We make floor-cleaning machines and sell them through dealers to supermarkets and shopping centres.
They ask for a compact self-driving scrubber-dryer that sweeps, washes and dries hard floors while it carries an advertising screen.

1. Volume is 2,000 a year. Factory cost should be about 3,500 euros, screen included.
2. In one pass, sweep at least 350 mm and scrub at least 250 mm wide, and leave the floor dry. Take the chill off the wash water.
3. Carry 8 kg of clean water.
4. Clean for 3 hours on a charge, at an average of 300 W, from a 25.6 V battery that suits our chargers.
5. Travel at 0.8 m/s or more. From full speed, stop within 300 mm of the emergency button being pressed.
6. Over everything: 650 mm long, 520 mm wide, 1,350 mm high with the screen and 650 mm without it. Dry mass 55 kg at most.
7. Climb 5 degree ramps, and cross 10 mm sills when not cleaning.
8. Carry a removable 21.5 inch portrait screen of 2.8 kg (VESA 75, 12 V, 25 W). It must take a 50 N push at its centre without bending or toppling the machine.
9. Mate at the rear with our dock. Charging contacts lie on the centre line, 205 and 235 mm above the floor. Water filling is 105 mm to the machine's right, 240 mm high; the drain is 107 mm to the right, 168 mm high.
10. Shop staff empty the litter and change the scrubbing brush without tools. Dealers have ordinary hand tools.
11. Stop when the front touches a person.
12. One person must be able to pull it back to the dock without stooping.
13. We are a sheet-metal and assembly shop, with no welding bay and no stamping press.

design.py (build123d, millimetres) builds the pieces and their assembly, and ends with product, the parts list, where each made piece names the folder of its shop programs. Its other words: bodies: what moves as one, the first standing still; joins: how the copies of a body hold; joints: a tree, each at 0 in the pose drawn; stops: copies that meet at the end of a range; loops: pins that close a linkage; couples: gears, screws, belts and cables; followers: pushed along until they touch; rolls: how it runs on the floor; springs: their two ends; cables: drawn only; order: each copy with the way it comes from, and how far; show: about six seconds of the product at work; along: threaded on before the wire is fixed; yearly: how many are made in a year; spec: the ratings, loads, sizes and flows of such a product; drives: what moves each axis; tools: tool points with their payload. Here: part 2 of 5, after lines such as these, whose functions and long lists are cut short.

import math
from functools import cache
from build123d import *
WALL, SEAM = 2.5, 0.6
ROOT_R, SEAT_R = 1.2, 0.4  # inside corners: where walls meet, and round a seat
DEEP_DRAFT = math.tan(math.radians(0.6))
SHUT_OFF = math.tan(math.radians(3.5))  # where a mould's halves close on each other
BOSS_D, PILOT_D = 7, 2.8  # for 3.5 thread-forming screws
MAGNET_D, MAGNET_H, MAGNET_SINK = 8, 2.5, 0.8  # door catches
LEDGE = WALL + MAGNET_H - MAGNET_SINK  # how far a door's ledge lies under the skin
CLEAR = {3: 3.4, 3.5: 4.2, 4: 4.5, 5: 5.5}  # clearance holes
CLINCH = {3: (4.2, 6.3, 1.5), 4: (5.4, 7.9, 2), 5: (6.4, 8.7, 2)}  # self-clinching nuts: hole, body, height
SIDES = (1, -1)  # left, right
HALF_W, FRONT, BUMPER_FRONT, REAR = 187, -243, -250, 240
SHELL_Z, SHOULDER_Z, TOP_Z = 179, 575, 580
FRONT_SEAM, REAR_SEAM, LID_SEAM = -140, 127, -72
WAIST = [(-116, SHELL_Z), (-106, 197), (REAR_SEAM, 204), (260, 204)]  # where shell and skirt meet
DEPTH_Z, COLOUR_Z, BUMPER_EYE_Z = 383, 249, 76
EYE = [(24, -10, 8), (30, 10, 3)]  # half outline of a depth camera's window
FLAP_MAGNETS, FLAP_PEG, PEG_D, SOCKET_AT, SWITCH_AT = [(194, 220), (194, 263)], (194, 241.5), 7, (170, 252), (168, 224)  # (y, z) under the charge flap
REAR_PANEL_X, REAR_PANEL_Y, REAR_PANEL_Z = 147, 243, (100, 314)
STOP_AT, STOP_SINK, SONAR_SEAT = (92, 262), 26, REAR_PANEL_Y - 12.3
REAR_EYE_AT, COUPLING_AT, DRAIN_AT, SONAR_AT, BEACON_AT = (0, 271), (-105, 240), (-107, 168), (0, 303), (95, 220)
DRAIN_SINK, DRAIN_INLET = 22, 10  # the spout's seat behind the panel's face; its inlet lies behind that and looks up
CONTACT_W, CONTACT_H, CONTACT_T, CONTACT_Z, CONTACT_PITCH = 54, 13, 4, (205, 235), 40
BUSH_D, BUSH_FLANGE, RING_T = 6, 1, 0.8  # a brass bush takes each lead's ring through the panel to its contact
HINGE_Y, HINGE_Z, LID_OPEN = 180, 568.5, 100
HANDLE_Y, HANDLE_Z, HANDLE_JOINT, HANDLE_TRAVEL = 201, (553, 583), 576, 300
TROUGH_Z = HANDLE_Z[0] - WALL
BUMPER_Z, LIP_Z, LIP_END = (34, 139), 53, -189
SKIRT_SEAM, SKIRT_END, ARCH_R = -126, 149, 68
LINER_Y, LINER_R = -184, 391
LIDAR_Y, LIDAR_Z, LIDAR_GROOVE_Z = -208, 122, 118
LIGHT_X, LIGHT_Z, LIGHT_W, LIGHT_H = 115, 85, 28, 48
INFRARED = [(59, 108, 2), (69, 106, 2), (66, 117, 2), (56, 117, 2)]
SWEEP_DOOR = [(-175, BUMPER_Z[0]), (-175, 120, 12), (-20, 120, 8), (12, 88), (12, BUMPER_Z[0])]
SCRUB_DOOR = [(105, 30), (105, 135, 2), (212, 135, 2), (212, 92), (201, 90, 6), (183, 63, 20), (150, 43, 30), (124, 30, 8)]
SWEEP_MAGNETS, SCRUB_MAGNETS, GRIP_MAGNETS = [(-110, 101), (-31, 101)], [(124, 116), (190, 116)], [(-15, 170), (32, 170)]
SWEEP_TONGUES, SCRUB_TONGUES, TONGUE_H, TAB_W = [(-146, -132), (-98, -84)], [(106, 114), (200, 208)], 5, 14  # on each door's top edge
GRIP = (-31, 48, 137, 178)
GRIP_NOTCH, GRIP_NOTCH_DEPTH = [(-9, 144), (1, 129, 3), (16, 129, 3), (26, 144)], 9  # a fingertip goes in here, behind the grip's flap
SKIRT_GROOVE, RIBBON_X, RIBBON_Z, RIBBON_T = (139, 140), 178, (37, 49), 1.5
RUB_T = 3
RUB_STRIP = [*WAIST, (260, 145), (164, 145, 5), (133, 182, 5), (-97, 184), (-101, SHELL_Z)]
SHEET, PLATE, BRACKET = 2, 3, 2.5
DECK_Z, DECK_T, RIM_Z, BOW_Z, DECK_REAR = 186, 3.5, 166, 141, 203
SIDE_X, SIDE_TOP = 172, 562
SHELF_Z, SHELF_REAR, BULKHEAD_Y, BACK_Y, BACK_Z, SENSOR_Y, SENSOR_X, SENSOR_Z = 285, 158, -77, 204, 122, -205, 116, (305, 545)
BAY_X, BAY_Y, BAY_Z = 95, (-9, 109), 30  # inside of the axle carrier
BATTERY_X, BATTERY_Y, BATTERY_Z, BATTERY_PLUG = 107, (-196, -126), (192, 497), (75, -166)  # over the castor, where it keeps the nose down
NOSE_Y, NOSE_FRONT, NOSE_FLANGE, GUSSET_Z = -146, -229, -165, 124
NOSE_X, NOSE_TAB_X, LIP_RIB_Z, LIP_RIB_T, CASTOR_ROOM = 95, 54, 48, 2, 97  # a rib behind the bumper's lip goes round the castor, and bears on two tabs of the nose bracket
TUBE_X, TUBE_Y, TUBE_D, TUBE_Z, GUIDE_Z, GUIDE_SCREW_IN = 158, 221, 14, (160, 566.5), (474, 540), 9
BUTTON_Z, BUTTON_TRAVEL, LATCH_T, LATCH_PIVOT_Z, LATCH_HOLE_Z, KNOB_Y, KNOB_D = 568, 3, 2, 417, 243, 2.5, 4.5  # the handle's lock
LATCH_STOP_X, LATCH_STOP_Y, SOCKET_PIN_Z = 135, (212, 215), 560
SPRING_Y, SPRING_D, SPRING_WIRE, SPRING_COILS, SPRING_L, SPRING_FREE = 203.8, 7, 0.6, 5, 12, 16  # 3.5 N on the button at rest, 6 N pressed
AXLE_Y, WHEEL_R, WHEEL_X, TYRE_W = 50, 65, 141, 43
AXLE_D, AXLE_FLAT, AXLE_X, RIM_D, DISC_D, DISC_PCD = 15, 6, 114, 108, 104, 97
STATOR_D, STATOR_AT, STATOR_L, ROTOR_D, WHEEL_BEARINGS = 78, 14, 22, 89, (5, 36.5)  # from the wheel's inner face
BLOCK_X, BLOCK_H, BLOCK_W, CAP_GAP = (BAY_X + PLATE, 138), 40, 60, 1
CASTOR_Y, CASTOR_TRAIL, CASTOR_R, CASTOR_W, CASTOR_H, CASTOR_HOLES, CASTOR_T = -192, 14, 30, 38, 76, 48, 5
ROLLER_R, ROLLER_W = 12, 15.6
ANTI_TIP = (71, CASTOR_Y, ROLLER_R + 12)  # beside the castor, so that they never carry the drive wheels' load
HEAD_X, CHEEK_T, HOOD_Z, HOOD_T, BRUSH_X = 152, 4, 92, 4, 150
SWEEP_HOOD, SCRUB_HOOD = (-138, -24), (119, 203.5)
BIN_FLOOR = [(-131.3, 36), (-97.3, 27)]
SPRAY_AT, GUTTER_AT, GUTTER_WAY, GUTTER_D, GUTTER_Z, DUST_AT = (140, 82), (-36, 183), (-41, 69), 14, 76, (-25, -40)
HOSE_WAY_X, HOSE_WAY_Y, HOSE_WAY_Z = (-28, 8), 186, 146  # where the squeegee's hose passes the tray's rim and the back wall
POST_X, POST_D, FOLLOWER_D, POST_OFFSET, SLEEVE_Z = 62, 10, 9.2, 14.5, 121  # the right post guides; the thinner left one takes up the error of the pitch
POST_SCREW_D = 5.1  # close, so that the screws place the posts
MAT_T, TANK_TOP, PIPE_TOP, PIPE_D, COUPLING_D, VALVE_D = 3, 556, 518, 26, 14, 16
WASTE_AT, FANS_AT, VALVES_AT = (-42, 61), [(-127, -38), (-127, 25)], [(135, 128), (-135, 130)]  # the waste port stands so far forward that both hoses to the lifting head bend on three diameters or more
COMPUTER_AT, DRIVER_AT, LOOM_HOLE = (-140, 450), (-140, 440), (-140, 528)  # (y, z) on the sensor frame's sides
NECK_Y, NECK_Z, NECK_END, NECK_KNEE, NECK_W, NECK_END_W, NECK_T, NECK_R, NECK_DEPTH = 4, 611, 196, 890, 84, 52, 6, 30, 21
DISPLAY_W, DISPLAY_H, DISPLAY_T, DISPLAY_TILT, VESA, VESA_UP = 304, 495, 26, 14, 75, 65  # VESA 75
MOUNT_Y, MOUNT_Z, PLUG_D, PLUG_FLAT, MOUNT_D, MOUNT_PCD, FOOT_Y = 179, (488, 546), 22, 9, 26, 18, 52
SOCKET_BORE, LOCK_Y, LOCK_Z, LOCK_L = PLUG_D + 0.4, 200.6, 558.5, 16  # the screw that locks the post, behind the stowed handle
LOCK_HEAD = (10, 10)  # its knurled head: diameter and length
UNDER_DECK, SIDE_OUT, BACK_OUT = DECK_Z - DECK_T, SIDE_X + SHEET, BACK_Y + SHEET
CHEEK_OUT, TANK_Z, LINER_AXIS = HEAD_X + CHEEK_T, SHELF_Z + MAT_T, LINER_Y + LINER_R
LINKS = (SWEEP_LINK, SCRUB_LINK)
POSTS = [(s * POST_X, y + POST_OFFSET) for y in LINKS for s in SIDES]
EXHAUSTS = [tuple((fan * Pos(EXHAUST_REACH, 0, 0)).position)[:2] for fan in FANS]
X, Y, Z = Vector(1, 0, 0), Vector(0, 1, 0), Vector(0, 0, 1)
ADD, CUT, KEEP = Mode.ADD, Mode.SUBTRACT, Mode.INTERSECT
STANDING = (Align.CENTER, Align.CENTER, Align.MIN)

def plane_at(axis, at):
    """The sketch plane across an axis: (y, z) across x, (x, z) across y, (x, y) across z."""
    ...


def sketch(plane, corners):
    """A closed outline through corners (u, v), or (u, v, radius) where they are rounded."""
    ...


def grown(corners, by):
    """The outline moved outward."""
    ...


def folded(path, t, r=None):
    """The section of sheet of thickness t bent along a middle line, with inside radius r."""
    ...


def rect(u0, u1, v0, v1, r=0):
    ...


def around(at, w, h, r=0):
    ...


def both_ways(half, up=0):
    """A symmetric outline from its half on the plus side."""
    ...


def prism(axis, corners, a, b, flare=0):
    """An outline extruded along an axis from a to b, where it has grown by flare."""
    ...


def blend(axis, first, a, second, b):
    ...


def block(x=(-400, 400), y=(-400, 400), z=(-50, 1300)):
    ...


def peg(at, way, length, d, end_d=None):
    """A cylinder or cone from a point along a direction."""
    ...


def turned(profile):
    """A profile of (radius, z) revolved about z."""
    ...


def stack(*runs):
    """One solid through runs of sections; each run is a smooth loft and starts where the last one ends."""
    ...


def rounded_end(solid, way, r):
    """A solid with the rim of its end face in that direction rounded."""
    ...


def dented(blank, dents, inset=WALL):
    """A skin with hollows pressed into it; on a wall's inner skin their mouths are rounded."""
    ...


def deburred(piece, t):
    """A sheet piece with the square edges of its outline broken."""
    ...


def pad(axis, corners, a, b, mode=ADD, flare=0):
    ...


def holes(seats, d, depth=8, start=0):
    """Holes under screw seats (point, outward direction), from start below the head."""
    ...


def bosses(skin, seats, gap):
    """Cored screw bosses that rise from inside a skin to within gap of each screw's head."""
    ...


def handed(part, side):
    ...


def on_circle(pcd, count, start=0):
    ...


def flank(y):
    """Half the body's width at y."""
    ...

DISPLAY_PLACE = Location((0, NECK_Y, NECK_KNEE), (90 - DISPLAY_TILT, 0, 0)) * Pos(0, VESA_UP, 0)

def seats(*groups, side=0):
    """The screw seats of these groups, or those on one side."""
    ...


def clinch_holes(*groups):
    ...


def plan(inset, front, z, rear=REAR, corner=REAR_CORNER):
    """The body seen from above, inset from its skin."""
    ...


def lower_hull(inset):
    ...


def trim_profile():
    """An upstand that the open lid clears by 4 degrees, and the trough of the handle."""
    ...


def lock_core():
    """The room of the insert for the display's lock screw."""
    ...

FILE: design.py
def make_rear_trim():
    with BuildPart() as trim:
        pad("x", trim_profile(), -200, 200)
        add(lower_hull(WALL + SEAM).moved(Pos(0, 0, 400)), mode=KEEP)
        add(peg((0, LOCK_Y - 8, LOCK_Z), Y, 5, 10.5, 10.7))  # the insert's boss
        pad("z", rect(-5.5, 5.5, LOCK_Y - 3.5, LOCK_Y - 0.05), LOCK_Z + 5.5, TROUGH_Z + 1, flare=0.13)
        add(lock_core(), mode=CUT)
        holes([((s * TUBE_X, TUBE_Y, 560), Z) for s in SIDES], TUBE_D + 3, 20)
        holes(seats("rear trim"), CLEAR[4])
    return trim.part


def handle_section(z, inset):
    return sketch(plane_at("z", z), grown(both_ways([(HALF_W - 2, HANDLE_Y, 7), (HALF_W - 2, REAR + 1, 31)]), -inset))


@cache
def handle_skin(inset):
    """The bar below its joint: a drafted wall with a rounded lower edge."""
    r, low = 6 - inset, HANDLE_Z[0] + 6
    rounding = [handle_section(low - r * math.cos(a), 6.4 - r * math.sin(a)) for a in map(math.radians, range(0, 91, 18))]
    return stack(rounding, [rounding[-1], handle_section(HANDLE_JOINT + inset, inset)])


@cache
def grip_skin(inset):
    r = HANDLE_Z[1] - HANDLE_JOINT - 1 - inset
    rounding = [handle_section(HANDLE_JOINT + 1 + r * math.sin(a), 6 - r * math.cos(a)) for a in map(math.radians, range(0, 91, 18))]
    return stack([handle_section(HANDLE_JOINT - inset, inset), rounding[0]], rounding)


HANDLE_PINS = [((s * (TUBE_X - 10), TUBE_Y, SOCKET_PIN_Z), -X * s) for s in SIDES]
HANDLE_SOCKETS = [((s * TUBE_X, TUBE_Y, HANDLE_Z[0]), -Z) for s in SIDES]
BUTTON, BUTTON_Y, LATCH_Z = around((0, BUTTON_Z), 46, 12, 5.5), (REAR - 4, REAR + 3), (BUTTON_Z - LATCH_T / 2, BUTTON_Z + LATCH_T / 2)


def button_window():
    return prism("y", grown(BUTTON, 0.3), REAR - 2.5, REAR + 30)


def handle_moulding():
    bed = LATCH_Z[0] - 0.1  # the latch plate slides on the sockets and on two ribs, whose tongues stop it
    with BuildPart() as bar:
        add(handle_skin(0))
        add(handle_skin(WALL), mode=CUT)
        add([peg((s * TUBE_X, TUBE_Y, HANDLE_Z[0] + 1), Z, bed - HANDLE_Z[0] - 1, TUBE_D + 5.6, TUBE_D + 5.2) for s in SIDES])
        fillet(bar.edges().filter_by(lambda e: e.is_closed).group_by(Axis.Z)[0], ROOT_R)
        add([peg((s * TUBE_X, TUBE_Y, HANDLE_Z[0]), Z, 22, TUBE_D - 0.8, TUBE_D - 0.3) for s in SIDES], mode=CUT)
        for s in SIDES:
            pad("z", rect(s * LATCH_STOP_X - 0.8, s * LATCH_STOP_X + 0.8, HANDLE_Y + 6, LATCH_STOP_Y[1] + 1), bed, HANDLE_Z[0] + 1.5, flare=0.13)
            pad("z", rect(s * LATCH_STOP_X - 0.8, s * LATCH_STOP_X + 0.8, *LATCH_STOP_Y), bed, bed + 2.9)
        holes([((s * 90, 222, 560), Z) for s in SIDES], 9, 10)  # room for the trim's screw heads
        add(button_window(), mode=CUT)
        pad("z", rect(-6.5, 6.5, HANDLE_Y - 2, LOCK_Y + LOCK_HEAD[1] + 1), LOCK_Z + LOCK_HEAD[0] / 2 + 0.5, HANDLE_Z[0] - 1, CUT, 12 * SHUT_OFF)  # room for the lock screw's head, open below
    return bar.part


def make_handle_bar():
    with BuildPart() as bar:
        add(handle_moulding())
        holes(HANDLE_SOCKETS, TUBE_D, 22)
        holes(HANDLE_PINS, 3, 5)
    return bar.part


def make_handle_grip():
    with BuildPart() as grip:
        add(grip_skin(0))
        add(grip_skin(WALL), mode=CUT)
        for x in (-145, -25, 25, 145):  # ribs that hold the latch plate down
            pad("z", around((x, TUBE_Y + 3), 1.4, 10), LATCH_Z[1] + 0.3, HANDLE_Z[1] - 1.5, flare=0.13)
    return grip.part


def button_room(inset):
    return prism("y", grown(BUTTON, -inset), BUTTON_Y[0] - inset, BUTTON_Y[1] - inset, -0.08)


def make_handle_button():
    with BuildPart() as button:
        add(button_room(0))
        chamfer(button.faces().sort_by(Axis.Y)[-1].edges(), 0.6)
        add(rounded_end(button_room(2), Y, 1), mode=CUT)
    return button.part


def make_latch_plate():  # it joins the button to the levers in both tubes
    seat_y, front, rear = SPRING_Y + SPRING_L, LATCH_STOP_Y[0] - 4, TUBE_Y + 9
    with BuildPart() as plate:
        half = [(2.6, seat_y - 7, 1), (2.6, seat_y), (4.6, seat_y), (4.6, front, 1), (LATCH_STOP_X + 5, front, 2), (LATCH_STOP_X + 5, TUBE_Y - 4, 2), (TUBE_X + 5, TUBE_Y - 4, 2), (TUBE_X + 5, rear, 2), (18, rear, 2), (18, BUTTON_Y[1] - 2)]
        pad("z", both_ways(half), *LATCH_Z)
        for s in SIDES:
            pad("z", around((s * TUBE_X, TUBE_Y + KNOB_Y), LATCH_T + 1.2, KNOB_D + 0.2), *LATCH_Z, CUT)
            pad("z", rect(s * LATCH_STOP_X - 1.1, s * LATCH_STOP_X + 1.1, LATCH_STOP_Y[0], LATCH_STOP_Y[1] + BUTTON_TRAVEL), *LATCH_Z, CUT)
    return plate.part


def make_latch_lever():  # y counts from its tube's axis. Its nose stands 3 mm out of the tube, square on the upper bush of the raised handle, and has a ramp on top
    low, top, out = LATCH_HOLE_Z - 1.8, LATCH_HOLE_Z + 2.2, -TUBE_D / 2 - 3
    front = [(KNOB_Y - 1.3, BUTTON_Z), (0.5, BUTTON_Z - 13), (-3.5, LATCH_PIVOT_Z + 12), (-3.5, LATCH_PIVOT_Z - 12), (-5, top + 5), (-5, top), (-TUBE_D / 2, top), (out, low + 0.8), (out, low)]
    rear = [(-0.5, low), (3.5, LATCH_PIVOT_Z - 12), (3.5, LATCH_PIVOT_Z + 12), (4.5, BUTTON_Z - 13), (KNOB_Y + 1.3, BUTTON_Z)]
    with BuildPart() as lever:
        pad("x", front + rear, -LATCH_T / 2, LATCH_T / 2)
        add(peg((-LATCH_T / 2, KNOB_Y, BUTTON_Z), X, LATCH_T, KNOB_D))
        holes([((LATCH_T / 2, 0, LATCH_PIVOT_Z), X)], 2.2, LATCH_T)
    return lever.part


def make_button_spring():
    return ring(SPRING_D - 2 * SPRING_WIRE, SPRING_D, SPRING_L)


def rear_pockets(inset):
    """The hollows of the rear panel."""
    face = REAR_PANEL_Y + 1
    shapes = [(REAR_EYE_AT, 56, 30, 6, 8, 6), (COUPLING_AT, 70, 48, 12, 8, 2), (DRAIN_AT, 52, 30, 11, DRAIN_SINK, 1.5), (BEACON_AT, 34, 9, 3, 6, 0.5), (SONAR_AT, 206, 11, 3, 12, 0.5)]
    pockets = [prism("y", grown(around(at, w, h, r + slope), inset), face, REAR_PANEL_Y - deep - inset, -slope) for at, w, h, r, deep, slope in shapes[:3]]
    pockets += [prism("y", grown(around(at, w, h, r), inset), face, REAR_PANEL_Y - deep - inset, -slope) for at, w, h, r, deep, slope in shapes[3:]]
    pockets.append(peg((STOP_AT[0], face, STOP_AT[1]), -Y, STOP_SINK + 1 + inset, 47 + 2 * inset, 44 + 2 * inset))
    wells = [peg((p.X, face, p.Z), -Y, face - p.Y + inset, 9.2 + 1.6 * inset, 8.4 + 1.6 * inset) for p, _ in seats("rear panel")]
    return [rounded_end(pocket, -Y, ROOT_R + inset) for pocket in pockets] + [rounded_end(well, -Y, SEAT_R) for well in wells]


def rear_panel_skin(inset):
    return dented(block((-170, 170), (190, REAR_PANEL_Y - inset), (70, 340)), rear_pockets(inset), inset)


def make_rear_panel():
    with BuildPart() as panel:
        add(rear_panel_skin(0))
        pad("y", rect(-REAR_PANEL_X, REAR_PANEL_X, *REAR_PANEL_Z, 8), 195, 260, KEEP)
        add(rear_panel_skin(WALL), mode=CUT)
        pad("y", rect(-21, 21, 60, 176, 18), 195, 260, CUT)
        add(peg((SONAR_AT[0], SONAR_SEAT, SONAR_AT[1]), Y, 2.5, 9.8, 9.9), mode=CUT)  # the sensor's flat seat
        for (x, z), d in ((STOP_AT, 22.3), (REAR_EYE_AT, 12.4), (COUPLING_AT, 20.3), (DRAIN_AT, 12.3), (SONAR_AT, 8.3)):
            holes([((x, 260, z), Y)], d, 60)
        holes(seats("rear panel"), CLEAR[4], 4, -0.5)
        holes(seats("contacts"), CLEAR[3], 4, -0.5)
        holes(seats("contact leads"), BUSH_D + 0.1, 5)
        bosses(rear_panel_skin(0), seats("rear camera"), SHEET)
    return panel.part


def make_charging_contact():
    with BuildPart() as contact:
        with BuildSketch():
            RectangleRounded(CONTACT_W, CONTACT_H, 1.5)
            with GridLocations(CONTACT_PITCH, 0, 2, 1):
                Circle(1.5, mode=CUT)
        extrude(amount=CONTACT_T)
    return contact.part


def liner_cone(inset, z=(100, 220)):
    """The arc behind the lidar slot; it has the draft of the tray's front rim."""
    return peg((0, LINER_AXIS, z[0]), Z, z[1] - z[0], *(2 * (LINER_R - inset - DEEP_DRAFT * (h - BOW_Z)) for h in z))


def liner_skin(inset):
    return liner_cone(inset) & lower_hull(inset)


def liner_moulding():
    with BuildPart() as liner:
        add(liner_skin(0))
        add(block(y=(-300, SKIRT_SEAM - SEAM), z=(BUMPER_Z[1] + SEAM, SHELL_Z - 0.3)), mode=KEEP)
        add(liner_skin(WALL), mode=CUT)
    return liner.part


def make_slot_liner():
    with BuildPart() as liner:
        add(liner_moulding())
        holes(seats("liner", "ceiling"), CLEAR[3], 8, -1)
    return liner.part


def ceiling_moulding():
    with BuildPart() as ceiling:
        extrude(plan(WALL + SEAM, FRONT, SHELL_Z), amount=WALL, dir=Z)
        add(block(y=(-300, FRONT_SEAM - 4)), mode=KEEP)
        tab_r = LINER_R + WALL - DEEP_DRAFT * (174 - BOW_Z)
        foot = [(tab_r + 5 * DEEP_DRAFT, SHELL_Z, ROOT_R), (tab_r + 3, SHELL_Z), (tab_r + 3, SHELL_Z + 1), (0, SHELL_Z + 1)]
        tab = turned([(0, 168), (tab_r - 6 * DEEP_DRAFT, 168), *foot]).moved(Pos(0, LINER_AXIS, 0))
        add(tab & prism("y", both_ways([(48, 171.5), (48, 168), (90, 168), (90, 180)]), -200, -150))
        add(liner_cone(0), mode=CUT)
    return ceiling.part


def make_slot_ceiling():
    with BuildPart() as ceiling:
        add(ceiling_moulding())
        holes(seats("ceiling"), CLEAR[3], 6, -1)
    return ceiling.part


def bumper_scoop(inset):
    """The hollow under the lidar: a mouth that flares to the front, and the collar round the lidar's foot on which it ends."""
    mouth = blend("y", grown(both_ways([(88, 93, 24), (131, 150)]), inset), -256, grown(both_ways([(68, 110, 18), (104, 150)]), inset), -205)
    collar = turned([(0, 85), (163 - inset, 85), (148 - inset, LIDAR_GROOVE_Z, ROOT_R), (151 - inset, 122, ROOT_R * (inset == WALL)), (149 - inset, 160), (0, 160)]).moved(Location((0, -90, 0), (0, 0, 90)))
    return mouth, collar


@cache
def bumper_skin(inset):
    top, (mouth, collar) = BUMPER_Z[1] - inset, bumper_scoop(inset)
    under_deck = prism("x", [(-300, -10), (100, -10), (100, top + 226 * DEEP_DRAFT), (-300, top - 174 * DEEP_DRAFT)], -200, 200)
    with BuildPart() as skin:
        add(lower_hull(inset) & under_deck & block(y=(-300, -60)))
        fillet([e for e in skin.faces().sort_by(Axis.Z)[-1].edges() if e.center().Y < -61], 5 - inset)
    if inset < WALL:
        return skin.part - (mouth - collar)
    return dented(skin.part, [mouth]) + (rounded_end((collar & under_deck).solid(), Z, ROOT_R) & skin.part)


def bumper_door(side):
    """The sweep door's notch in the bumper's flank."""
    return handed(prism("x", grown([(SWEEP_DOOR[0][0], 0), SWEEP_DOOR[1], (0, SWEEP_DOOR[1][1]), (0, 0)], SEAM), 140, 220), side)


def bumper_back():
    """What lies behind the rear edges of the bumper and of its deck; the edges that run along the pull lean."""
    deck = liner_cone(2, (130, 160)) & prism("z", both_ways([(HALF_W - 6 + (y - SKIRT_SEAM) * SHUT_OFF, y) for y in (-300, -100)]), 130, 160)
    lidar = prism("z", both_ways([(22.6 - 22.5 * SHUT_OFF, LIDAR_Y - 22.5, 22), (22.6 + 60 * SHUT_OFF, LIDAR_Y + 60)]), 130, 160)
    return [block(y=(SKIRT_SEAM - SEAM, 300)), deck, lidar]


def light_outline(side):
    return around((side * LIGHT_X, LIGHT_Z), LIGHT_W, LIGHT_H, 9)


def lip_rib():  # rounded at its root
    section = [(y, LIP_RIB_Z + s * (LIP_RIB_T / 2 + (NOSE_FRONT - y) * DEEP_DRAFT)) for s in SIDES for y in (BUMPER_FRONT, LIP_END)[::s]]
    below, above = ((lower_hull(WALL) & block(y=(-300, CASTOR_Y))) - prism("x", section, -HALF_W, HALF_W)).solids().sort_by(Axis.Z)
    band = lower_hull(WALL - 0.5) & block(y=(-300, NOSE_FRONT), z=(LIP_RIB_Z - WALL, LIP_RIB_Z + WALL))
    return band - [rounded_end(below, Z, ROOT_R), rounded_end(above, -Z, ROOT_R), peg((0, CASTOR_Y, 0), Z, CASTOR_H, CASTOR_ROOM)]


def make_bumper():
    with BuildPart() as bumper:
        add(bumper_skin(0))
        add(block(y=(-300, -100), z=(BUMPER_Z[0], 200)), mode=KEEP)
        add(bumper_skin(WALL), mode=CUT)
        add([*bumper_back(), *map(bumper_door, SIDES)], mode=CUT)
        for s in SIDES:
            pad("y", light_outline(s), -260, -200, CUT)
            pad("y", [(s * x, z, r) for x, z, r in INFRARED], -260, -200, CUT)
        pad("y", grown(both_ways(EYE, BUMPER_EYE_Z), 0.3), -260, -200, CUT)
        holes([((LIGHT_X - 15, -260, sum(RIBBON_Z) / 2), -Y)], 4, 40)  # for the ribbon switch's lead
        add(lip_rib())
        bosses(bumper_skin(0), seats("bumper", "bumper tabs"), PLATE)
    return bumper.part


def ribbon_bed(by=0):
    return lower_hull(-RIBBON_T) & block((-RIBBON_X - by, RIBBON_X + by), (-300, LIP_END), (RIBBON_Z[0] - by, RIBBON_Z[1] + by))


def make_bumper_switch():  # the soft lip presses it shut
    with BuildPart() as ribbon:
        add(ribbon_bed())
        add(lower_hull(0), mode=CUT)
    return ribbon.part


def make_bumper_lip():
    with BuildPart() as lip:
        extrude(plan(-RUB_T, BUMPER_FRONT, BUMPER_Z[0]), amount=LIP_Z - BUMPER_Z[0], dir=Z)
        chamfer(lip.faces().sort_by(Axis.Z)[-1].edges(), 2)
        add(block(y=(-300, LIP_END)), mode=KEEP)
        add([lower_hull(0), ribbon_bed(0.3)], mode=CUT)
    return lip.part


LIGHT_BACK = Plane(Location((LIGHT_X, -238, LIGHT_Z), (0, 0, 11)) * Rot(-90, 0, 0))


def make_light_lens():
    with BuildPart() as lens:
        add(lower_hull(-0.3))
        pad("y", grown(light_outline(1), -0.1), -260, -220, KEEP)
        split(bisect_by=LIGHT_BACK, keep=Keep.BOTTOM)
    return lens.part


def wheel_arch():
    return prism("x", rect(AXLE_Y - ARCH_R, AXLE_Y + ARCH_R, -ARCH_R - 20, WHEEL_R + ARCH_R, ARCH_R), 100, 200)


def grip_pockets(inset):
    bed = prism("x", grown(rect(*GRIP, 8), inset + SEAM), HALF_W + 1, HALF_W - LEDGE - inset, -0.15)
    notch = prism("x", grown(GRIP_NOTCH, inset), HALF_W + 1, HALF_W - GRIP_NOTCH_DEPTH - inset, -0.3)
    well = prism("x", grown(rect(GRIP[0] + 7, GRIP[1] - 7, GRIP[2] + 6, 161, 6), inset), HALF_W - 1, 162 - inset, -0.6)
    return [rounded_end(bed, -X, ROOT_R), notch], rounded_end(well, -X, ROOT_R + inset)


@cache
def skirt_skin(inset):
    shallow, well = grip_pockets(inset)
    return dented(lower_hull(inset), shallow, inset) - well


def door_tabs():
    """For each door catch: where it lies, and the lower edge of the skirt above it."""
    return [(y, z, door[1][1] + SEAM) for door, spots in ((SWEEP_DOOR, SWEEP_MAGNETS), (SCRUB_DOOR, SCRUB_MAGNETS)) for y, z in spots]


def skirt(side):
    with BuildPart() as band:
        add(skirt_skin(0))
        pad("x", [(SKIRT_SEAM, 92), (SKIRT_SEAM, SHELL_Z - SEAM), (WAIST[0][0] + 0.3, SHELL_Z - SEAM), *WAIST[1:], (260, 92)], SKIRT_END, 200, KEEP)
        add(skirt_skin(WALL), mode=CUT)
        add([wheel_arch(), *(prism("x", grown(door, SEAM), 100, 200) for door in (SWEEP_DOOR, SCRUB_DOOR))], mode=CUT)
        add(block(z=SKIRT_GROOVE) - lower_hull(0.5), mode=CUT)  # the seam that runs on from the bumper's top
        for y, z, edge in door_tabs():  # tabs behind the doors
            x = flank(y) - LEDGE
            pad("x", rect(y - TAB_W / 2, y + TAB_W / 2, z - 8, edge + 2), x - WALL, x)
            pad("x", rect(y - TAB_W / 2, y + TAB_W / 2, edge, edge + 2), x - 0.1, x + LEDGE - 1.5)
            for s in SIDES:
                rib = [(y + s * (TAB_W / 2 - 0.2), z - 6), (y + s * (TAB_W / 2 - 0.2), edge + 1.9), (y + s * (TAB_W / 2 - 1.7), edge + 1.9), (y + s * (TAB_W / 2 - 1.7), z - 6)]
                pad("x", rib, x - WALL - 4.5, x - 1, flare=0.07)
                pad("x", [(u, edge + (10 if v > edge else 0.5)) for u, v in rib], x - WALL - 4.4, x + LEDGE - 1.5, flare=0.12)
            add(peg((x - 0.1, y, z), X, 1.5, MAGNET_D + 4))  # a collar that locates the door's magnet
            add(peg((x, y, z), X, 1.5, MAGNET_D + 0.6), mode=CUT)
        holes([((flank(y) - LEDGE + 0.5, y, z), X) for y, z in SWEEP_MAGNETS + SCRUB_MAGNETS + GRIP_MAGNETS], MAGNET_D + 0.1, 4)
        bosses(lower_hull(0), seats("skirts", side=1), SHEET)
    return handed(band.part, side)


def make_left_skirt():
    return skirt(1)


def make_right_skirt():
    return skirt(-1)


def door(outline, magnets, tongues, side):
    top = outline[1][1]
    with BuildPart() as leaf:
        add(lower_hull(0))
        pad("x", outline, 150, 200, KEEP)
        add([lower_hull(WALL), wheel_arch()], mode=CUT)
        for span in tongues:  # they hook behind the edge above, so that a push from outside can't tip the door off its magnets
            add([(lower_hull(inset) & block((150, 200), span, (top - 5, high))) - lower_hull(WALL + 2.2) for inset, high in ((WALL - 0.5, top), (WALL + 0.2, top + TONGUE_H))])
        holes([((flank(y) - WALL - 1, y, z), -X) for y, z in magnets], MAGNET_D + 0.1, MAGNET_SINK + 1)
    return handed(leaf.part, side)


def make_left_sweep_door():
    return door(SWEEP_DOOR, SWEEP_MAGNETS, SWEEP_TONGUES, 1)


def make_right_sweep_door():
    return door(SWEEP_DOOR, SWEEP_MAGNETS, SWEEP_TONGUES, -1)


def make_left_scrub_door():
    return door(SCRUB_DOOR, SCRUB_MAGNETS, SCRUB_TONGUES, 1)


def make_right_scrub_door():
    return door(SCRUB_DOOR, SCRUB_MAGNETS, SCRUB_TONGUES, -1)


def make_grip_flap():
    with BuildPart() as flap:
        pad("x", rect(*GRIP, 8), HALF_W - WALL, HALF_W)
        holes([((HALF_W - WALL, y, z), -X) for y, z in GRIP_MAGNETS], MAGNET_D + 0.1, MAGNET_SINK)
    return flap.part


def rub_strip(side):
    with BuildPart() as strip:
        add(lower_hull(-RUB_T))
        pad("x", RUB_STRIP, SKIRT_END, 200, KEEP)
        add(lower_hull(0), mode=CUT)
        ribbing = [prism("x", [(y, 199), (y + 2, 199), (y + 42, 150), (y + 40, 150)], 150, 200) for y in range(132, 190, 7)]
        add([groove - lower_hull(0.5 - RUB_T) for groove in ribbing], mode=CUT)
    return handed(strip.part, side)


def make_left_rub_strip():
    return rub_strip(1)


def make_right_rub_strip():
    return rub_strip(-1)


def make_door_tab():  # the green tab that marks the scrubbing roller's door
    with BuildPart() as tab:
        add(lower_hull(-RUB_T))
        pad("x", rect(213.5, 229, 108, 137, 3), 150, 200, KEEP)
        add([lower_hull(0), prism("x", rect(216, 226.5, 110, 123, 1.5), 150, 200) - lower_hull(1.2 - RUB_T)], mode=CUT)
    return tab.part


# ---------------------------------------------------------------- the display and its neck


def neck_width(y):
    """The arm narrows from the bend to its post."""
    start = NECK_Y + NECK_T + NECK_R
    return NECK_W - (NECK_W - NECK_END_W) * max(y - start, 0) / (NECK_END - start)

def neck_blank():
    mid_y, mid_z, tilt, head = NECK_Y + NECK_T / 2, NECK_Z + NECK_T / 2, math.radians(DISPLAY_TILT), VESA_UP
    knee = NECK_KNEE - NECK_T / 2 * math.tan(tilt / 2)
    path = [(NECK_END, mid_z), (mid_y, mid_z), (mid_y, knee), (mid_y + head * math.sin(tilt), knee + head * math.cos(tilt))]
    with BuildPart() as neck:
        pad("x", folded(path, NECK_T, NECK_R), -NECK_W / 2, NECK_W / 2)
        start = NECK_Y + NECK_T + NECK_R
        for s in SIDES:
            pad("z", [(s * NECK_W / 2, start), (s * NECK_END_W / 2, NECK_END), (s * NECK_W, NECK_END)], NECK_Z - 1, NECK_Z + 10, CUT)
        extrude(sketch(Plane(DISPLAY_PLACE), around((0, 0), 100, 100, 8)), amount=NECK_T, dir=-Plane(DISPLAY_PLACE).z_dir)
        across = neck.edges().filter_by(Axis((0, 0, 0), Plane(DISPLAY_PLACE).z_dir))
        fillet(across.filter_by_position(Axis.Z, NECK_KNEE + 10, NECK_KNEE + 20).filter_by_position(Axis.X, -NECK_W / 2 - 1, NECK_W / 2 + 1), 1)  # where the arm meets the display's plate
        pad("y", around((0, 706), 20, 60, 9), 0, 20, CUT)
        holes([(DISPLAY_PLACE.position, Plane(DISPLAY_PLACE).z_dir)], 24, NECK_T)
        holes([((0, MOUNT_Y, NECK_Z), -Z)], 8.2, NECK_T)
        holes(seats("neck post", "display"), CLEAR[4], NECK_T)
    return neck.part


def make_neck():
    return deburred(neck_blank(), NECK_T)


@cache
def neck_cover_skin(inset):
    """A channel that follows the back of the neck."""
    bend_y, bend_z = NECK_Y + NECK_T + NECK_R, NECK_Z + NECK_T + NECK_R

    def section(origin, up, width):
        half, deep = width / 2 - inset, NECK_DEPTH - inset
        return sketch(Plane(origin=origin, x_dir=X, z_dir=X.cross(up)), both_ways([(half + inset * 0.04, -inset), (half - 1, deep, 3.5 - inset)]))

    ways = [Vector(0, math.cos(a), math.sin(a)) for a in map(math.radians, range(0, 91, 15))]
    bend = [section(Vector(0, bend_y, bend_z) - up * NECK_R, up, NECK_W) for up in ways]
    upright = section((0, NECK_Y + NECK_T, NECK_KNEE - 10 + inset), Y, NECK_W)
    return stack([upright, bend[0]], bend, [bend[-1], section((0, NECK_END - inset, NECK_Z + NECK_T), Z, neck_width(NECK_END - inset))])


def make_neck_cover():
    with BuildPart() as cover:
        add(neck_cover_skin(0))
        add(neck_cover_skin(WALL), mode=CUT)
    return cover.part


def make_neck_foot():
    with BuildPart() as foot:
        high = NECK_Z - TOP_Z
        revolve(sketch(Plane.XZ, [(0, high), (12, high), (13, 6, 6), (22, 2.5), (22, 0), (17, 0), (10.2, 3.5), (9.3, high - 3), (0, high - 3)]), Axis.Z)
    return foot.part


PLUG_L, POST_TOP, POST_BORE = MOUNT_Z[1] - MOUNT_Z[0] - 6, NECK_Z - MOUNT_Z[1], 9
PLUG_PROFILE = [(PLUG_D / 2 - 1.5, -PLUG_L), (PLUG_D / 2 - 0.05, 2 - PLUG_L), (PLUG_D / 2 - 0.05, 0)]
LOCK_HOLE = [((0, MOUNT_D / 2, LOCK_Z - MOUNT_Z[1]), Y)]
POST_THREADS = [((u, v, POST_TOP), Z) for u, v in on_circle(MOUNT_PCD, 3, 90)]


def make_neck_post():
    with BuildPart() as post:
        revolve(sketch(Plane.XZ, [(POST_BORE / 2, -PLUG_L), *PLUG_PROFILE, (MOUNT_D / 2, 0), (MOUNT_D / 2, POST_TOP), (POST_BORE / 2, POST_TOP)]), Axis.Z)
        add(block(x=(PLUG_FLAT, 20), z=(-PLUG_L, 0)), mode=CUT)
        holes(POST_THREADS, 4, 15)
        holes(LOCK_HOLE, CLEAR[5], (MOUNT_D - POST_BORE) / 2 + 1.5)
    return post.part


def socket_section():
    """The outline and the keyed bore of the display's socket."""
    outline = both_ways([(15, MOUNT_Y - 15, 14), (15, BACK_Y - 5, 2), (30, BACK_Y - 5, 1), (30, BACK_Y, 1)])
    with BuildSketch() as section:
        add(sketch(Plane.XY, outline))
        with BuildSketch(mode=CUT):
            with Locations((0, MOUNT_Y)):
                Circle(SOCKET_BORE / 2)
            with Locations((PLUG_FLAT + 5.25, MOUNT_Y)):
                Rectangle(10, PLUG_D, mode=CUT)
        add(sketch(Plane.XY, rect(-11, 11, MOUNT_Y + 14.5, BACK_Y - 4, 1.5)), mode=CUT)
    return section.sketch.face()


def make_display_socket():  # it stands on the tank shelf, and so takes a push on the display into the frame
    with BuildPart() as socket:
        extrude(socket_section().moved(Pos(0, 0, SHELF_Z)), amount=MOUNT_Z[1] - SHELF_Z, dir=Z)
        holes(seats("socket"), 4, 5.5, SHEET)
        holes(seats("socket foot"), 4, 11, SHEET)
    return socket.part


def make_display_outlet():
    with BuildPart() as outlet:
        revolve(sketch(Plane.XZ, [(0, -12), (SOCKET_BORE / 2 - 0.05, -12), (SOCKET_BORE / 2 - 0.05, 0), (6, 0), (6, 5.5), (3, 5.5), (3, 16), (0, 16)]), Axis.Z)
        add(block(x=(PLUG_FLAT + 0.2, 20)), mode=CUT)
    return outlet.part


def make_display():
    with BuildPart() as display:
        with BuildSketch(Plane.XY.offset(10)):
            RectangleRounded(DISPLAY_W, DISPLAY_H, 11)
        extrude(amount=DISPLAY_T - 10)
        chamfer(display.faces().sort_by(Axis.Z)[0].edges(), 8)
        pad("z", around((0, 10), 170, 300, 20), 0, 10, flare=14)
        pad("z", around((0, 0), 268, 476, 1), DISPLAY_T - 0.3, DISPLAY_T, CUT)
        holes([((u, v, 0), -Z) for u, v, _ in around((0, 0), VESA, VESA)], 4, 8)
    return display.part


# ---------------------------------------------------------------- the frame

CABLE_WAYS = [(112, -27), (-112, -27), (-82, -30), (-132, -130), (132, -130), (-44, 135), (155, 140)]  # holes in the deck
SLEEVES, SLEEVE_D = [((x, y, DECK_Z), Z) for x, y in POSTS], POST_D + 2.03  # the bushes are bonded in


def tray_skin(inset):
    flare = (DECK_Z - inset - 120) * DEEP_DRAFT
    plan_view = grown(rect(-SIDE_X, SIDE_X, -250, DECK_REAR, 10), -inset - (DECK_Z - inset - RIM_Z) * DEEP_DRAFT)
    bay = grown(rect(HOSE_WAY_X[0] - 2, HOSE_WAY_X[1], HOSE_WAY_Y, 250, 10), inset + (DECK_Z - inset - RIM_Z) * DEEP_DRAFT)  # the rim goes round the squeegee's hose
    skin = (prism("z", plan_view, DECK_Z - inset, 120, flare) & liner_cone(WALL + inset)) - prism("z", bay, DECK_Z - inset, 120, -flare)
    return rounded_end(skin.solid(), Z, DECK_T / 2) if inset == DECK_T else skin


def under_rim():
    return prism("x", [(-300, 100), (-300, BOW_Z), (-142, BOW_Z), (-132, RIM_Z), (300, RIM_Z), (300, 100)], -200, 200)


def tray_moulding():
    with BuildPart() as tray:
        add(tray_skin(0))
        add([tray_skin(DECK_T), under_rim()], mode=CUT)
        ribs = [rect(-SIDE_X + 2, SIDE_X - 2, y - 1, y + 1) for y in (-112, BAY_Y[0] - 5, BAY_Y[1] + 5)]
        ribs += [rect(s * POST_X - 1, s * POST_X + 1, *span) for s in SIDES for span in ((-112, BAY_Y[0] - 5), (BAY_Y[1] + 5, DECK_REAR - 2))]
        ribs += [rect(s * 100 - 1, s * 100 + 1, -166, -112) for s in SIDES]
        add([prism("z", rib, RIM_Z, UNDER_DECK + 0.5, 0.2) for rib in ribs])
        web = NOSE_Y + PLATE  # gussets that back the nose bracket's web
        add([blend("z", rect(s * x - 0.8, s * x + 0.8, web + 0.5, web + 9), GUSSET_Z, rect(s * x - 1.35, s * x + 1.35, web - 0.05, end), UNDER_DECK + 0.5) for s in SIDES for x, end in ((POST_X, -70), (88, -111))])
        add([peg((x, y, SLEEVE_Z), Z, UNDER_DECK - SLEEVE_Z + 0.5, 16.2, 17.4) for x, y in POSTS])
        units = [((p.X, p.Y, DECK_Z), Z) for p, _ in seats("water units", "sweep lift foot", "scrub lift foot")]
        add([peg((x, y, DECK_Z - 10), Z, 7, 7.6, 7.9) for (x, y, _), _ in units])
        holes(units, PILOT_D + 0.2, 13)
        add([peg((x, y, SLEEVE_Z), Z, DECK_Z - SLEEVE_Z, POST_D + 1.7, POST_D + 0.5) for x, y in POSTS], mode=CUT)
        for y in LINKS:
            pad("z", rect(YOKE_X[0] - 2, YOKE_X[1] + 2, y - 2, y + 6, 2), UNDER_DECK - 1, DECK_Z + 1, CUT, 0.1)
        for (x, y), d in [(DUST_AT, 40), (GUTTER_WAY, 36), *((at, 32) for at in EXHAUSTS), *((at, 22) for at in CABLE_WAYS)]:
            add(peg((x, y, UNDER_DECK - 1), Z, DECK_T + 2, d, d + 0.2), mode=CUT)
        holes(seats("carrier", "nose"), CLEAR[5], SHEET + DECK_T + 0.5)
    return tray.part


def make_chassis_tray():
    with BuildPart() as tray:
        add(tray_moulding())
        holes(SLEEVES, SLEEVE_D, DECK_Z - SLEEVE_Z)
        holes(seats("tray"), CLEAR[4], 5, SHEET - 0.5)
        holes(seats("liner"), CLEAR[3], 5, WALL - 0.5)
        holes(seats("ceiling"), CLEAR[3], 5, 2 * WALL - 0.5)
    return tray.part


def make_axle_carrier():
    x, low, top = BAY_X + PLATE / 2, BAY_Z + PLATE / 2, UNDER_DECK - PLATE / 2
    with BuildPart() as carrier:
        pad("y", folded([(-126, top), (-x, top), (-x, low), (x, low), (x, top), (126, top)], PLATE), *BAY_Y)
        holes(seats("blocks"), CLEAR[5], PLATE)
        holes([((*at, BAY_Z + PLATE), Z) for at in EXHAUSTS], 25.1, PLATE)  # the fans blow out here, onto the floor
        clinch_holes("carrier")
    return carrier.part


def make_nose_bracket():
    web, base, top, lip = NOSE_Y + PLATE / 2, CASTOR_H + PLATE / 2, UNDER_DECK - PLATE / 2, NOSE_FRONT + PLATE / 2
    root = lip + 2 * PLATE
    with BuildPart() as nose:
        pad("x", folded([(lip, 97), (lip, base), (web, base), (web, top), (NOSE_FLANGE, top)], PLATE), -NOSE_X, NOSE_X)
        for s in SIDES:
            pad("z", around((s * 66, CASTOR_Y), 9, 26, 2), 70, 90, CUT)  # the slots of its two wings
            add(block((s * (NOSE_TAB_X - PLATE), s * NOSE_X), (-240, root), (70, 100)), mode=CUT)
            pad("x", folded([(lip, LIP_RIB_Z - 7), (lip, base), (root, base)], PLATE), s * NOSE_TAB_X, s * NOSE_X)
            holes([((s * (NOSE_TAB_X - PLATE / 2), root, CASTOR_H + PLATE), Z)], PLATE, PLATE)  # the round end of the tab's relief
            pad("z", [(s * 88, NOSE_FLANGE), (s * NOSE_X, NOSE_FLANGE), (s * NOSE_X, NOSE_FLANGE + 10)], top - 5, top + 5, CUT)
        holes([((p.X, NOSE_Y - 1, p.Z + 4), -Y) for p, _ in seats("bumper", "bumper camera")], 14, 5)  # for the driver
        holes(seats("bumper", "bumper tabs"), CLEAR[3.5], PLATE)
        holes(seats("bumper camera"), CLEAR[3], PLATE)
        holes(seats("castor"), CLEAR[5], PLATE)
        clinch_holes("nose", "lidar bracket", "anti-tip brackets")
    return nose.part


def make_battery_cradle():
    front, rear, floor = BATTERY_Y[0] - 0.5 - SHEET / 2, BATTERY_Y[1] + 0.5 + SHEET / 2, DECK_Z + SHEET / 2
    with BuildPart() as cradle:
        pad("x", folded([(front, DECK_Z + 17), (front, floor), (rear, floor), (rear, SHELF_Z)], SHEET), -BATTERY_X, BATTERY_X)
        holes(seats("nose"), CLEAR[5], SHEET)
    return cradle.part


def make_lidar_bracket():
    with BuildPart() as bracket:
        pad("x", folded([(LIDAR_Y - 16, LIDAR_Z - SHEET / 2), (NOSE_Y - SHEET / 2, LIDAR_Z - SHEET / 2), (NOSE_Y - SHEET / 2, 99)], SHEET), -22, 22)
        holes(seats("lidar"), CLEAR[3], SHEET)
        holes(seats("lidar bracket"), CLEAR[4], SHEET)
    return bracket.part


def make_side_wall():
    ear = [(HINGE_Y + 5, TROUGH_Z - 3), (HINGE_Y + 5, HINGE_Z + 5, 5), (HINGE_Y - 5, HINGE_Z + 5, 5), (HINGE_Y - 5, SIDE_TOP)]
    with BuildPart() as wall:
        pad("x", [(-132, RIM_Z, 3), (DECK_REAR, RIM_Z, 3), (DECK_REAR, TROUGH_Z - 3, 3), *ear, (-132, SIDE_TOP, 3)], -SHEET / 2, SHEET / 2)
        for window in ((-62, 60, 238, 345), (-62, 38, 380, 525), (62, 165, 380, 525), (80, 165, 300, 350)):
            pad("x", rect(*window, 12), -5, 5, CUT)
        for groups, d in ((("side panels", "skirts"), CLEAR[3.5]), (("tray", "shelf", "back wall"), CLEAR[4]), (("lid",), CLINCH[3][0]), (("stay posts",), CLINCH[4][0])):
            holes([((5, p.Y, p.Z), X) for p, _ in seats(*groups, side=1)], d, 10)
        for at, d in ((SOCKET_AT, 16.2), (SWITCH_AT, 20), (FLAP_PEG, PEG_D + 0.4)):
            holes([((5, *at), X)], d, 10)
    return wall.part


AIR_PORTS = [DUST_AT, WASTE_AT, *FANS_AT]


def make_tank_shelf():
    floor, wall, x = SHELF_Z - SHEET / 2, BULKHEAD_Y + SHEET / 2, SIDE_X - SHEET / 2
    with BuildPart() as shelf:
        pad("x", folded([(wall, SIDE_TOP - 2), (wall, floor), (SHELF_REAR, floor)], SHEET), -SIDE_X + 8, SIDE_X - 8)
        pad("y", folded([(-x, 262), (-x, floor), (x, floor), (x, 262)], SHEET), 62, SHELF_REAR)
        pad("z", folded([(-x, -99), (-x, wall), (x, wall), (x, -99)], SHEET), 298, SIDE_TOP - 15)
        pad("z", rect(-22, 22, SHELF_REAR - 10, BACK_Y - 4, 4), SHELF_Z - SHEET, SHELF_Z)  # the tongue under the display's socket
        for (u, v), d in [*((at, 25.1) for at in AIR_PORTS), *((at, COUPLING_D + 0.3) for at in VALVES_AT), ((0, MOUNT_Y), 12)]:
            holes([((u, v, SHELF_Z), Z)], d, SHEET)
        for at in FANS_AT:  # bars that keep fingers from the fans
            pad("z", around(at, 30, 3), SHELF_Z - SHEET, SHELF_Z)
        holes(seats("socket foot"), CLEAR[4], SHEET)
        holes(seats("fans"), CLEAR[3], SHEET)
        holes(seats("sensor frame"), CLEAR[4], SHEET)
        holes(seats("standoffs"), CLINCH[3][0], SHEET, -SHEET)
        clinch_holes("shelf", "top cover")
    return shelf.part


def make_back_wall():
    wall, x, top = BACK_Y + SHEET / 2, SIDE_X - SHEET / 2, TROUGH_Z - SHEET / 2
    with BuildPart() as back:
        pad("z", folded([(-x, 183), (-x, wall), (x, wall), (x, 183)], SHEET), 275, TROUGH_Z - 9)
        pad("y", rect(-SIDE_X + 24, SIDE_X - 24, BACK_Z, 280, 5), BACK_Y, BACK_OUT)
        pad("x", folded([(wall, TROUGH_Z - 15), (wall, top), (231, top)], SHEET), -144, 144)
        for window in ((-118, 120, 214, 288), (*HOSE_WAY_X, HOSE_WAY_Z, 240), (-122, -84, 148, 188), (-105, -12, 320, 470), (12, 105, 320, 470)):
            pad("y", rect(*window, 10), 200, 210, CUT)
        clinch_holes("back wall", "rear panel", "rear trim")
        holes(seats("rear shell"), CLEAR[3.5], SHEET)
        holes(seats("handle guides", "socket"), CLEAR[4], SHEET)
    return back.part


def make_sensor_frame():
    face, x, foot = SENSOR_Y + SHEET / 2, SENSOR_X - SHEET / 2, BULKHEAD_Y - SHEET / 2
    with BuildPart() as frame:
        pad("z", folded([(-140, foot), (-x, foot), (-x, face), (x, face), (x, foot), (140, foot)], SHEET), *SENSOR_Z)
        pad("y", rect(-108, 108, 218, 315, 6), SENSOR_Y, SENSOR_Y + SHEET)
        for span in ((318, 356), (405, 495)):
            pad("x", rect(-180, -97, *span, 12), -130, 130, CUT)
        holes([((SENSOR_X, *LOOM_HOLE), X)], 16, SHEET)
        for window in ((-85, 85, 290, 372), (-40, 40, 500, 535)):
            pad("y", rect(*window, 6), -210, -200, CUT)
        holes(seats("shell", "camera panel", "bezel"), CLEAR[3.5], SHEET)
        holes(seats("front cameras", "speaker", "computer"), CLEAR[3], SHEET)
        clinch_holes("sensor frame", "wheel driver")
    return frame.part


def make_handle_guide():
    web, (low, top) = BACK_OUT + SHEET / 2, GUIDE_Z
    with BuildPart() as guide:
        pad("x", folded([(TUBE_Y + 12, low + SHEET / 2), (web, low + SHEET / 2), (web, top - SHEET / 2), (TUBE_Y + 12, top - SHEET / 2)], SHEET), -12, 12)
        pad("z", [(-12, 200), (12, 200), (12, TUBE_Y + 12, 11), (-12, TUBE_Y + 12, 11)], low - 1, top + 1, KEEP)
        holes([((0, TUBE_Y, top), Z)], TUBE_D + 2, top - low)
        holes([((0, BACK_OUT, p.Z), -Y) for p, _ in seats("handle guides", side=1)], CLINCH[4][0], SHEET)
    return guide.part


STOP_PIN_Z = GUIDE_Z[0] - 1 - HANDLE_TRAVEL - 1.5
TUBE_WALL = 1.5
TUBE_PINS = {d: [((TUBE_D / 2, 0, z), X) for z in heights] for d, heights in ((3, (SOCKET_PIN_Z, STOP_PIN_Z)), (2, (LATCH_PIVOT_Z,)))}
LATCH_HOLE = [((0, -TUBE_D / 2, LATCH_HOLE_Z), -Y)]


def make_handle_tube():
    with BuildPart() as tube:
        with BuildSketch(Plane.XY.offset(TUBE_Z[0])):
            Circle(TUBE_D / 2)
            Circle(TUBE_D / 2 - TUBE_WALL, mode=CUT)
        extrude(amount=TUBE_Z[1] - TUBE_Z[0])
        for d, spots in TUBE_PINS.items():
            holes(spots, d, TUBE_D)
        holes(LATCH_HOLE, 5, 3)
    return tube.part


# ---------------------------------------------------------------- drive wheels; z runs outward from the wheel's inner face


AXLE_BORE, AXLE_BORE_END, AXLE_SHOULDER, COLLAR_R, COLLAR_END = 6, STATOR_AT + 6, BLOCK_X[1] + 1 - WHEEL_X, 11, STATOR_AT + 12
JOURNAL_R, FLOATING_R, STATOR_SEAT_R = AXLE_D / 2 + 0.005, AXLE_D / 2 - 0.01, 9.02  # ground: k5 for the inner bearing, g6 for the outer one, which floats; 0.04 of press for the stator
LEAD_SLOT_W, LEAD_SLOT = 5, (STATOR_AT - 1, COLLAR_END - 2)  # in the collar, short of the stator's hub: the leads' way into the bore; their sleeve is left out


def axle_ends():
    """The axle's profile from each end to its collar: the bearings' seats and the stator's."""
    start, inner, outer, r = AXLE_X - WHEEL_X, WHEEL_BEARINGS[0] + 7, WHEEL_BEARINGS[1] - 0.4, JOURNAL_R
    return ([(r - 0.5, start), (r, start + 0.5), (r, inner), (9, inner), (9, STATOR_AT - 1), (COLLAR_R, STATOR_AT - 1)],
            [(r - 0.5, outer + 6.9), (FLOATING_R, outer + 6.4), (FLOATING_R, outer), (8.7, outer), (STATOR_SEAT_R, outer - 0.5), (STATOR_SEAT_R, COLLAR_END), (COLLAR_R, COLLAR_END)])


def make_wheel_axle():
    inner, outer = axle_ends()
    start = inner[0][1]
    with BuildPart() as axle:
        revolve(sketch(Plane.XZ, [(0, start), *inner, *outer[::-1], (0, outer[0][1])]), Axis.Z)
        add(turned([(0, start), (AXLE_BORE / 2, start), (AXLE_BORE / 2, AXLE_BORE_END), (0, AXLE_BORE_END + 0.3 * AXLE_BORE)]), mode=CUT)
        add(block(x=(AXLE_FLAT, 20), z=(start, AXLE_SHOULDER)), mode=CUT)
        pad("x", rect(-LEAD_SLOT_W / 2, LEAD_SLOT_W / 2, *LEAD_SLOT, LEAD_SLOT_W / 2), 0, COLLAR_R + 1, CUT)
    return axle.part


WHEEL_SEAT_R = 13.99  # N7 for a 6902 bearing


def rim_profile(stock=0):
    """Half the section of the rim; with stock, as it is cast."""
    seat_end, r, lean = WHEEL_BEARINGS[0] + 7, RIM_D / 2, stock * 0.7
    return [(12 - stock - lean / 3, 0), (r + stock, 0), (r + stock + lean, TYRE_W - 1.5 + stock), (ROTOR_D / 2 + 0.01 - stock, TYRE_W - 1.5 + stock), (ROTOR_D / 2 + 0.01 - stock - lean, STATOR_AT),
            (42.7, STATOR_AT), (42.3, 4, 1.5), (18.5, 4, 2), (18, seat_end), (WHEEL_SEAT_R - stock, seat_end), (WHEEL_SEAT_R - stock - lean / 3, WHEEL_BEARINGS[0]), (12 - stock - lean / 3, WHEEL_BEARINGS[0])]


RIM_END = TYRE_W - 1.5
DISC_SEATS = [((u, v, RIM_END + 3), Z) for u, v in on_circle(DISC_PCD, 6, 30)]


def make_wheel_rim():
    with BuildPart() as rim:
        revolve(sketch(Plane.XZ, rim_profile()), Axis.Z)
        holes(DISC_SEATS, 3, 8, 3)
    return rim.part


def disc_profile(stock=0):
    face, low, floor = TYRE_W + 1.5, WHEEL_BEARINGS[1], WHEEL_BEARINGS[1] + 7
    spigot = ROTOR_D / 2 - 0.02 + stock
    return [(0, face + 2.5), (41, face + 2.5), (44.5, face), (DISC_D / 2 - 0.6, face), (DISC_D / 2, face - 0.6), (DISC_D / 2, face - 3 - stock), (spigot, face - 3 - stock), (spigot, face - 5.5), (41.5, face - 5.5), (41, face - 0.5), (18.5, face - 0.5, 1),
            (18, low), (WHEEL_SEAT_R - stock, low), (WHEEL_SEAT_R - stock * 1.5, floor - stock), (12 + stock / 5, floor - stock), (11.9, face - 0.5), (0, face - 0.5)]


def make_wheel_disc():
    with BuildPart() as disc:
        revolve(sketch(Plane.XZ, disc_profile()), Axis.Z)
        holes(DISC_SEATS, CLEAR[3], 3)
    return disc.part


def make_tyre():
    with BuildPart() as tyre:
        revolve(sketch(Plane.XZ, [(RIM_D / 2 + 0.02, 0), (WHEEL_R, 0, 4), (WHEEL_R, TYRE_W, 4), (RIM_D / 2 + 0.02, TYRE_W)]), Axis.Z)
    return tyre.part


def make_wheel_stator():
    with BuildPart() as stator:
        with BuildSketch(Plane.XY.offset(STATOR_AT)):
            Circle(STATOR_D / 2)
            Circle(9, mode=CUT)
            with PolarLocations(STATOR_D / 2, 18):
                Rectangle(6, 2.5, mode=CUT)
        extrude(amount=STATOR_L)
        add(turned(rect(24, STATOR_D / 2 - 3.5, STATOR_AT - 4, STATOR_AT + STATOR_L + 4, 2.5)))  # the windings
        add(peg((0, 0, STATOR_AT), Z, COLLAR_END - STATOR_AT, 44), mode=CUT)  # its hub is dished, and the leads come out in the dish
    return stator.part


def make_wheel_rotor():  # 20 magnets of 2 mm on 3 mm of back iron
    with BuildPart() as rotor:
        with BuildSketch(Plane.XY.offset(STATOR_AT)):
            Circle(ROTOR_D / 2 - 0.01)
            Circle(STATOR_D / 2 + 0.5, mode=CUT)
            with PolarLocations(STATOR_D / 2, 20):
                Rectangle(5, 1.5, mode=CUT)
        extrude(amount=STATOR_L)
    return rotor.part


def make_wheel_encoder():
    with BuildPart() as encoder:
        add(turned(rect(21, STATOR_D / 2, STATOR_AT - 5.6, STATOR_AT - 4)))
        with PolarLocations(STATOR_D / 2 - 1.5, 3, 0, 60):
            with Locations((0, 0, STATOR_AT - 4)):
                Box(2, 4, 3, align=STANDING)
    return encoder.part


def ring(bore, outside, width):
    with BuildPart() as part:
        with BuildSketch():
            Circle(outside / 2)
            Circle(bore / 2, mode=CUT)
        extrude(amount=width)
    return part.part


def bearing_rings(bore, outside, width):
    race = bore + 0.32 * (outside - bore)
    return unit(*rect(bore / 2, race / 2, 0, width, 0.3)), unit(*rect(race / 2 + 0.05, outside / 2, 0, width, 0.3))


def block_section():
    low, half, roof = WHEEL_R - AXLE_FLAT + CAP_GAP, AXLE_D / 2 + 0.25, WHEEL_R + AXLE_D / 2  # the cap presses the axle into the slot's round roof
    slot = [(AXLE_Y + half, low), (AXLE_Y + half, roof, half), (AXLE_Y - half, roof, half), (AXLE_Y - half, low)]
    top = low + BLOCK_H
    return [(AXLE_Y - BLOCK_W / 2, low, 1), (AXLE_Y - BLOCK_W / 2, low + 18, 2), (AXLE_Y - 21, top, 3), (AXLE_Y + 21, top, 3), (AXLE_Y + BLOCK_W / 2, low + 18, 2), (AXLE_Y + BLOCK_W / 2, low, 1), *slot]


def make_axle_block():
    with BuildPart() as part:
        pad("x", block_section(), *BLOCK_X)
        holes(seats("blocks", side=1), 5, 16, PLATE)
        holes(seats("caps", side=1), 5, 14, 5)
    return part.part


def make_axle_cap():
    with BuildPart() as cap:
        pad("z", rect(AXLE_X - 1, BLOCK_X[1] + 1, AXLE_Y - BLOCK_W / 2 - 1, AXLE_Y + BLOCK_W / 2 + 1, 4), WHEEL_R - AXLE_FLAT - 5, WHEEL_R - AXLE_FLAT)
        holes(seats("caps", side=1), CLEAR[5], 5)
    return cap.part


def make_castor_plate():
    with BuildPart() as plate:
        pad("z", around((0, 0), 60, 60, 6), -CASTOR_T, 0)
        add(peg((0, 0, 0), -Z, 8, 40))
        holes([((u, v, 0), Z) for u, v, _ in around((0, 0), CASTOR_HOLES, CASTOR_HOLES)], 5, CASTOR_T)
    return plate.part


def make_castor_fork():
    axle, half = CASTOR_R - CASTOR_H, CASTOR_W / 2 + 1
    with BuildPart() as fork:
        add(peg((0, 0, -8.1), -Z, 3, 42))
        pad("y", folded([(-half - 1, axle - 10), (-half - 1, -12), (half + 1, -12), (half + 1, axle - 10)], 2), -20, 26)
        pad("x", [(-21, 0), (-21, -16), (CASTOR_TRAIL - 7, axle - 9, 8), (CASTOR_TRAIL + 11, axle - 9, 8), (24, 0)], -30, 30, KEEP)
        add(peg((-half - 4, CASTOR_TRAIL, axle), X, 2 * half + 8, 8))
    return fork.part


def make_castor_wheel():
    with BuildPart() as wheel:
        half = CASTOR_W / 2
        revolve(sketch(Plane.XZ, [(4.05, -half), (CASTOR_R, -half, 5), (CASTOR_R, half, 5), (4.05, half)]), Axis.Z)
    return wheel.part


def small_wheel(r, width):
    """A cored roller that runs on a 6 mm shoulder screw."""
    with BuildPart() as wheel:
        deep, low, top = width - 2.5, 0.2, width + 0.2
        revolve(sketch(Plane.XZ, [(3.1, (low + top) / 2), (3.18, low), (5.6, low), (5.9, low + deep), (r - 2.8, low + deep), (r - 2.4, low), (r, low), (r - 0.2, top, 1.5), (3.18, top)]), Axis.Z)
    return wheel.part


def make_floor_roller():
    return small_wheel(ROLLER_R, ROLLER_W)


def make_guard_roller():
    return small_wheel(10.5, 7.6)


def make_anti_tip_bracket():
    x, y, z = ANTI_TIP
    with BuildPart() as bracket:
        pad("y", folded([(x + 22, CASTOR_H - BRACKET / 2), (x + BRACKET / 2, CASTOR_H - BRACKET / 2), (x + BRACKET / 2, z - 7)], BRACKET), y - 11.5, y + 11.5)
        holes(seats("anti-tip brackets", side=1), CLEAR[4], BRACKET)
        holes(seats("anti-tip rollers", side=1), 5, BRACKET)
    return bracket.part


# ---------------------------------------------------------------- the cleaning heads


def bin_floor(y):
    (y0, z0), (y1, z1) = BIN_FLOOR
    return z0 + (z1 - z0) * (y - y0) / (y1 - y0)


def sweep_hood_section():
    (front, rear), under = SWEEP_HOOD, HOOD_Z - HOOD_T
    ledge = [(front + 4, bin_floor(front + 4) - 0.4), (front + 12, bin_floor(front + 12) - 0.4, 0.5), (front + 12, 31.5, 0.5)]  # the bin slides in on it
    return [(front, 31.5, 1), (front, HOOD_Z, 3), (rear, HOOD_Z, 3), (rear, 18, 1), (rear + 7, 18, 1), (rear + 7, 14, 1), (rear - 3, 14, 1), (rear - 3, 79, 1), (rear - 12, 79, 3), (rear - 12, under, 1),
            (front + 13, under, 1), (front + 13, 79, 3), (front + 4, 79, 1), *ledge]


def scrub_hood_section():  # its rear lip grazes the roller, and closes the chamber under the scraper
    (front, rear), under = SCRUB_HOOD, HOOD_Z - HOOD_T
    return [(front, 66, 1), (front, HOOD_Z, 3), (rear, HOOD_Z, 3), (rear, 52, 1), (rear - 8.2, 52, 0.5), (rear - 8.2, 55, 0.5), (rear - 3.5, 55, 0.5), (rear - 3.5, 79, 0.5), (rear - 11.5, 79, 3), (rear - 11.5, under, 1),
            (front + 10, under, 1), (front + 10, 79, 3), (front + 3, 79, 1), (front + 3, 66, 1)]


def hood_holes(name):
    holes(seats(f"{name} cheek", f"{name} idler"), 4, 15, CHEEK_T)
    holes(seats(f"{name} posts"), POST_SCREW_D, HOOD_T)
    holes(seats(f"{name} yoke"), 4, HOOD_T, PLATE)


def make_sweep_hood():
    with BuildPart() as hood:
        pad("x", sweep_hood_section(), -HEAD_X, HEAD_X)
        hood_holes("sweep")
        holes([((*DUST_AT, HOOD_Z), Z)], 25, 14)
        holes(seats("brush arm"), 4, 4, BRACKET)
        holes(seats("mouth lip"), 3, 4, WALL)
    return hood.part


def make_scrub_hood():
    with BuildPart() as hood:
        pad("x", scrub_hood_section(), -HEAD_X, HEAD_X)
        hood_holes("scrub")
        holes([((*GUTTER_AT, HOOD_Z), Z)], GUTTER_D, HOOD_T)
        holes(seats("squeegee plate"), 4.1, 3.5)
    return hood.part


SWEEP_CHEEK = [(SWEEP_HOOD[1] + 2, HOOD_Z, 3), (SWEEP_HOOD[1] + 2, 24), (-18, 20), (-18, 5, 4), (-104, 5, 6), (-140, 15, 6), (-140, HOOD_Z, 3)]
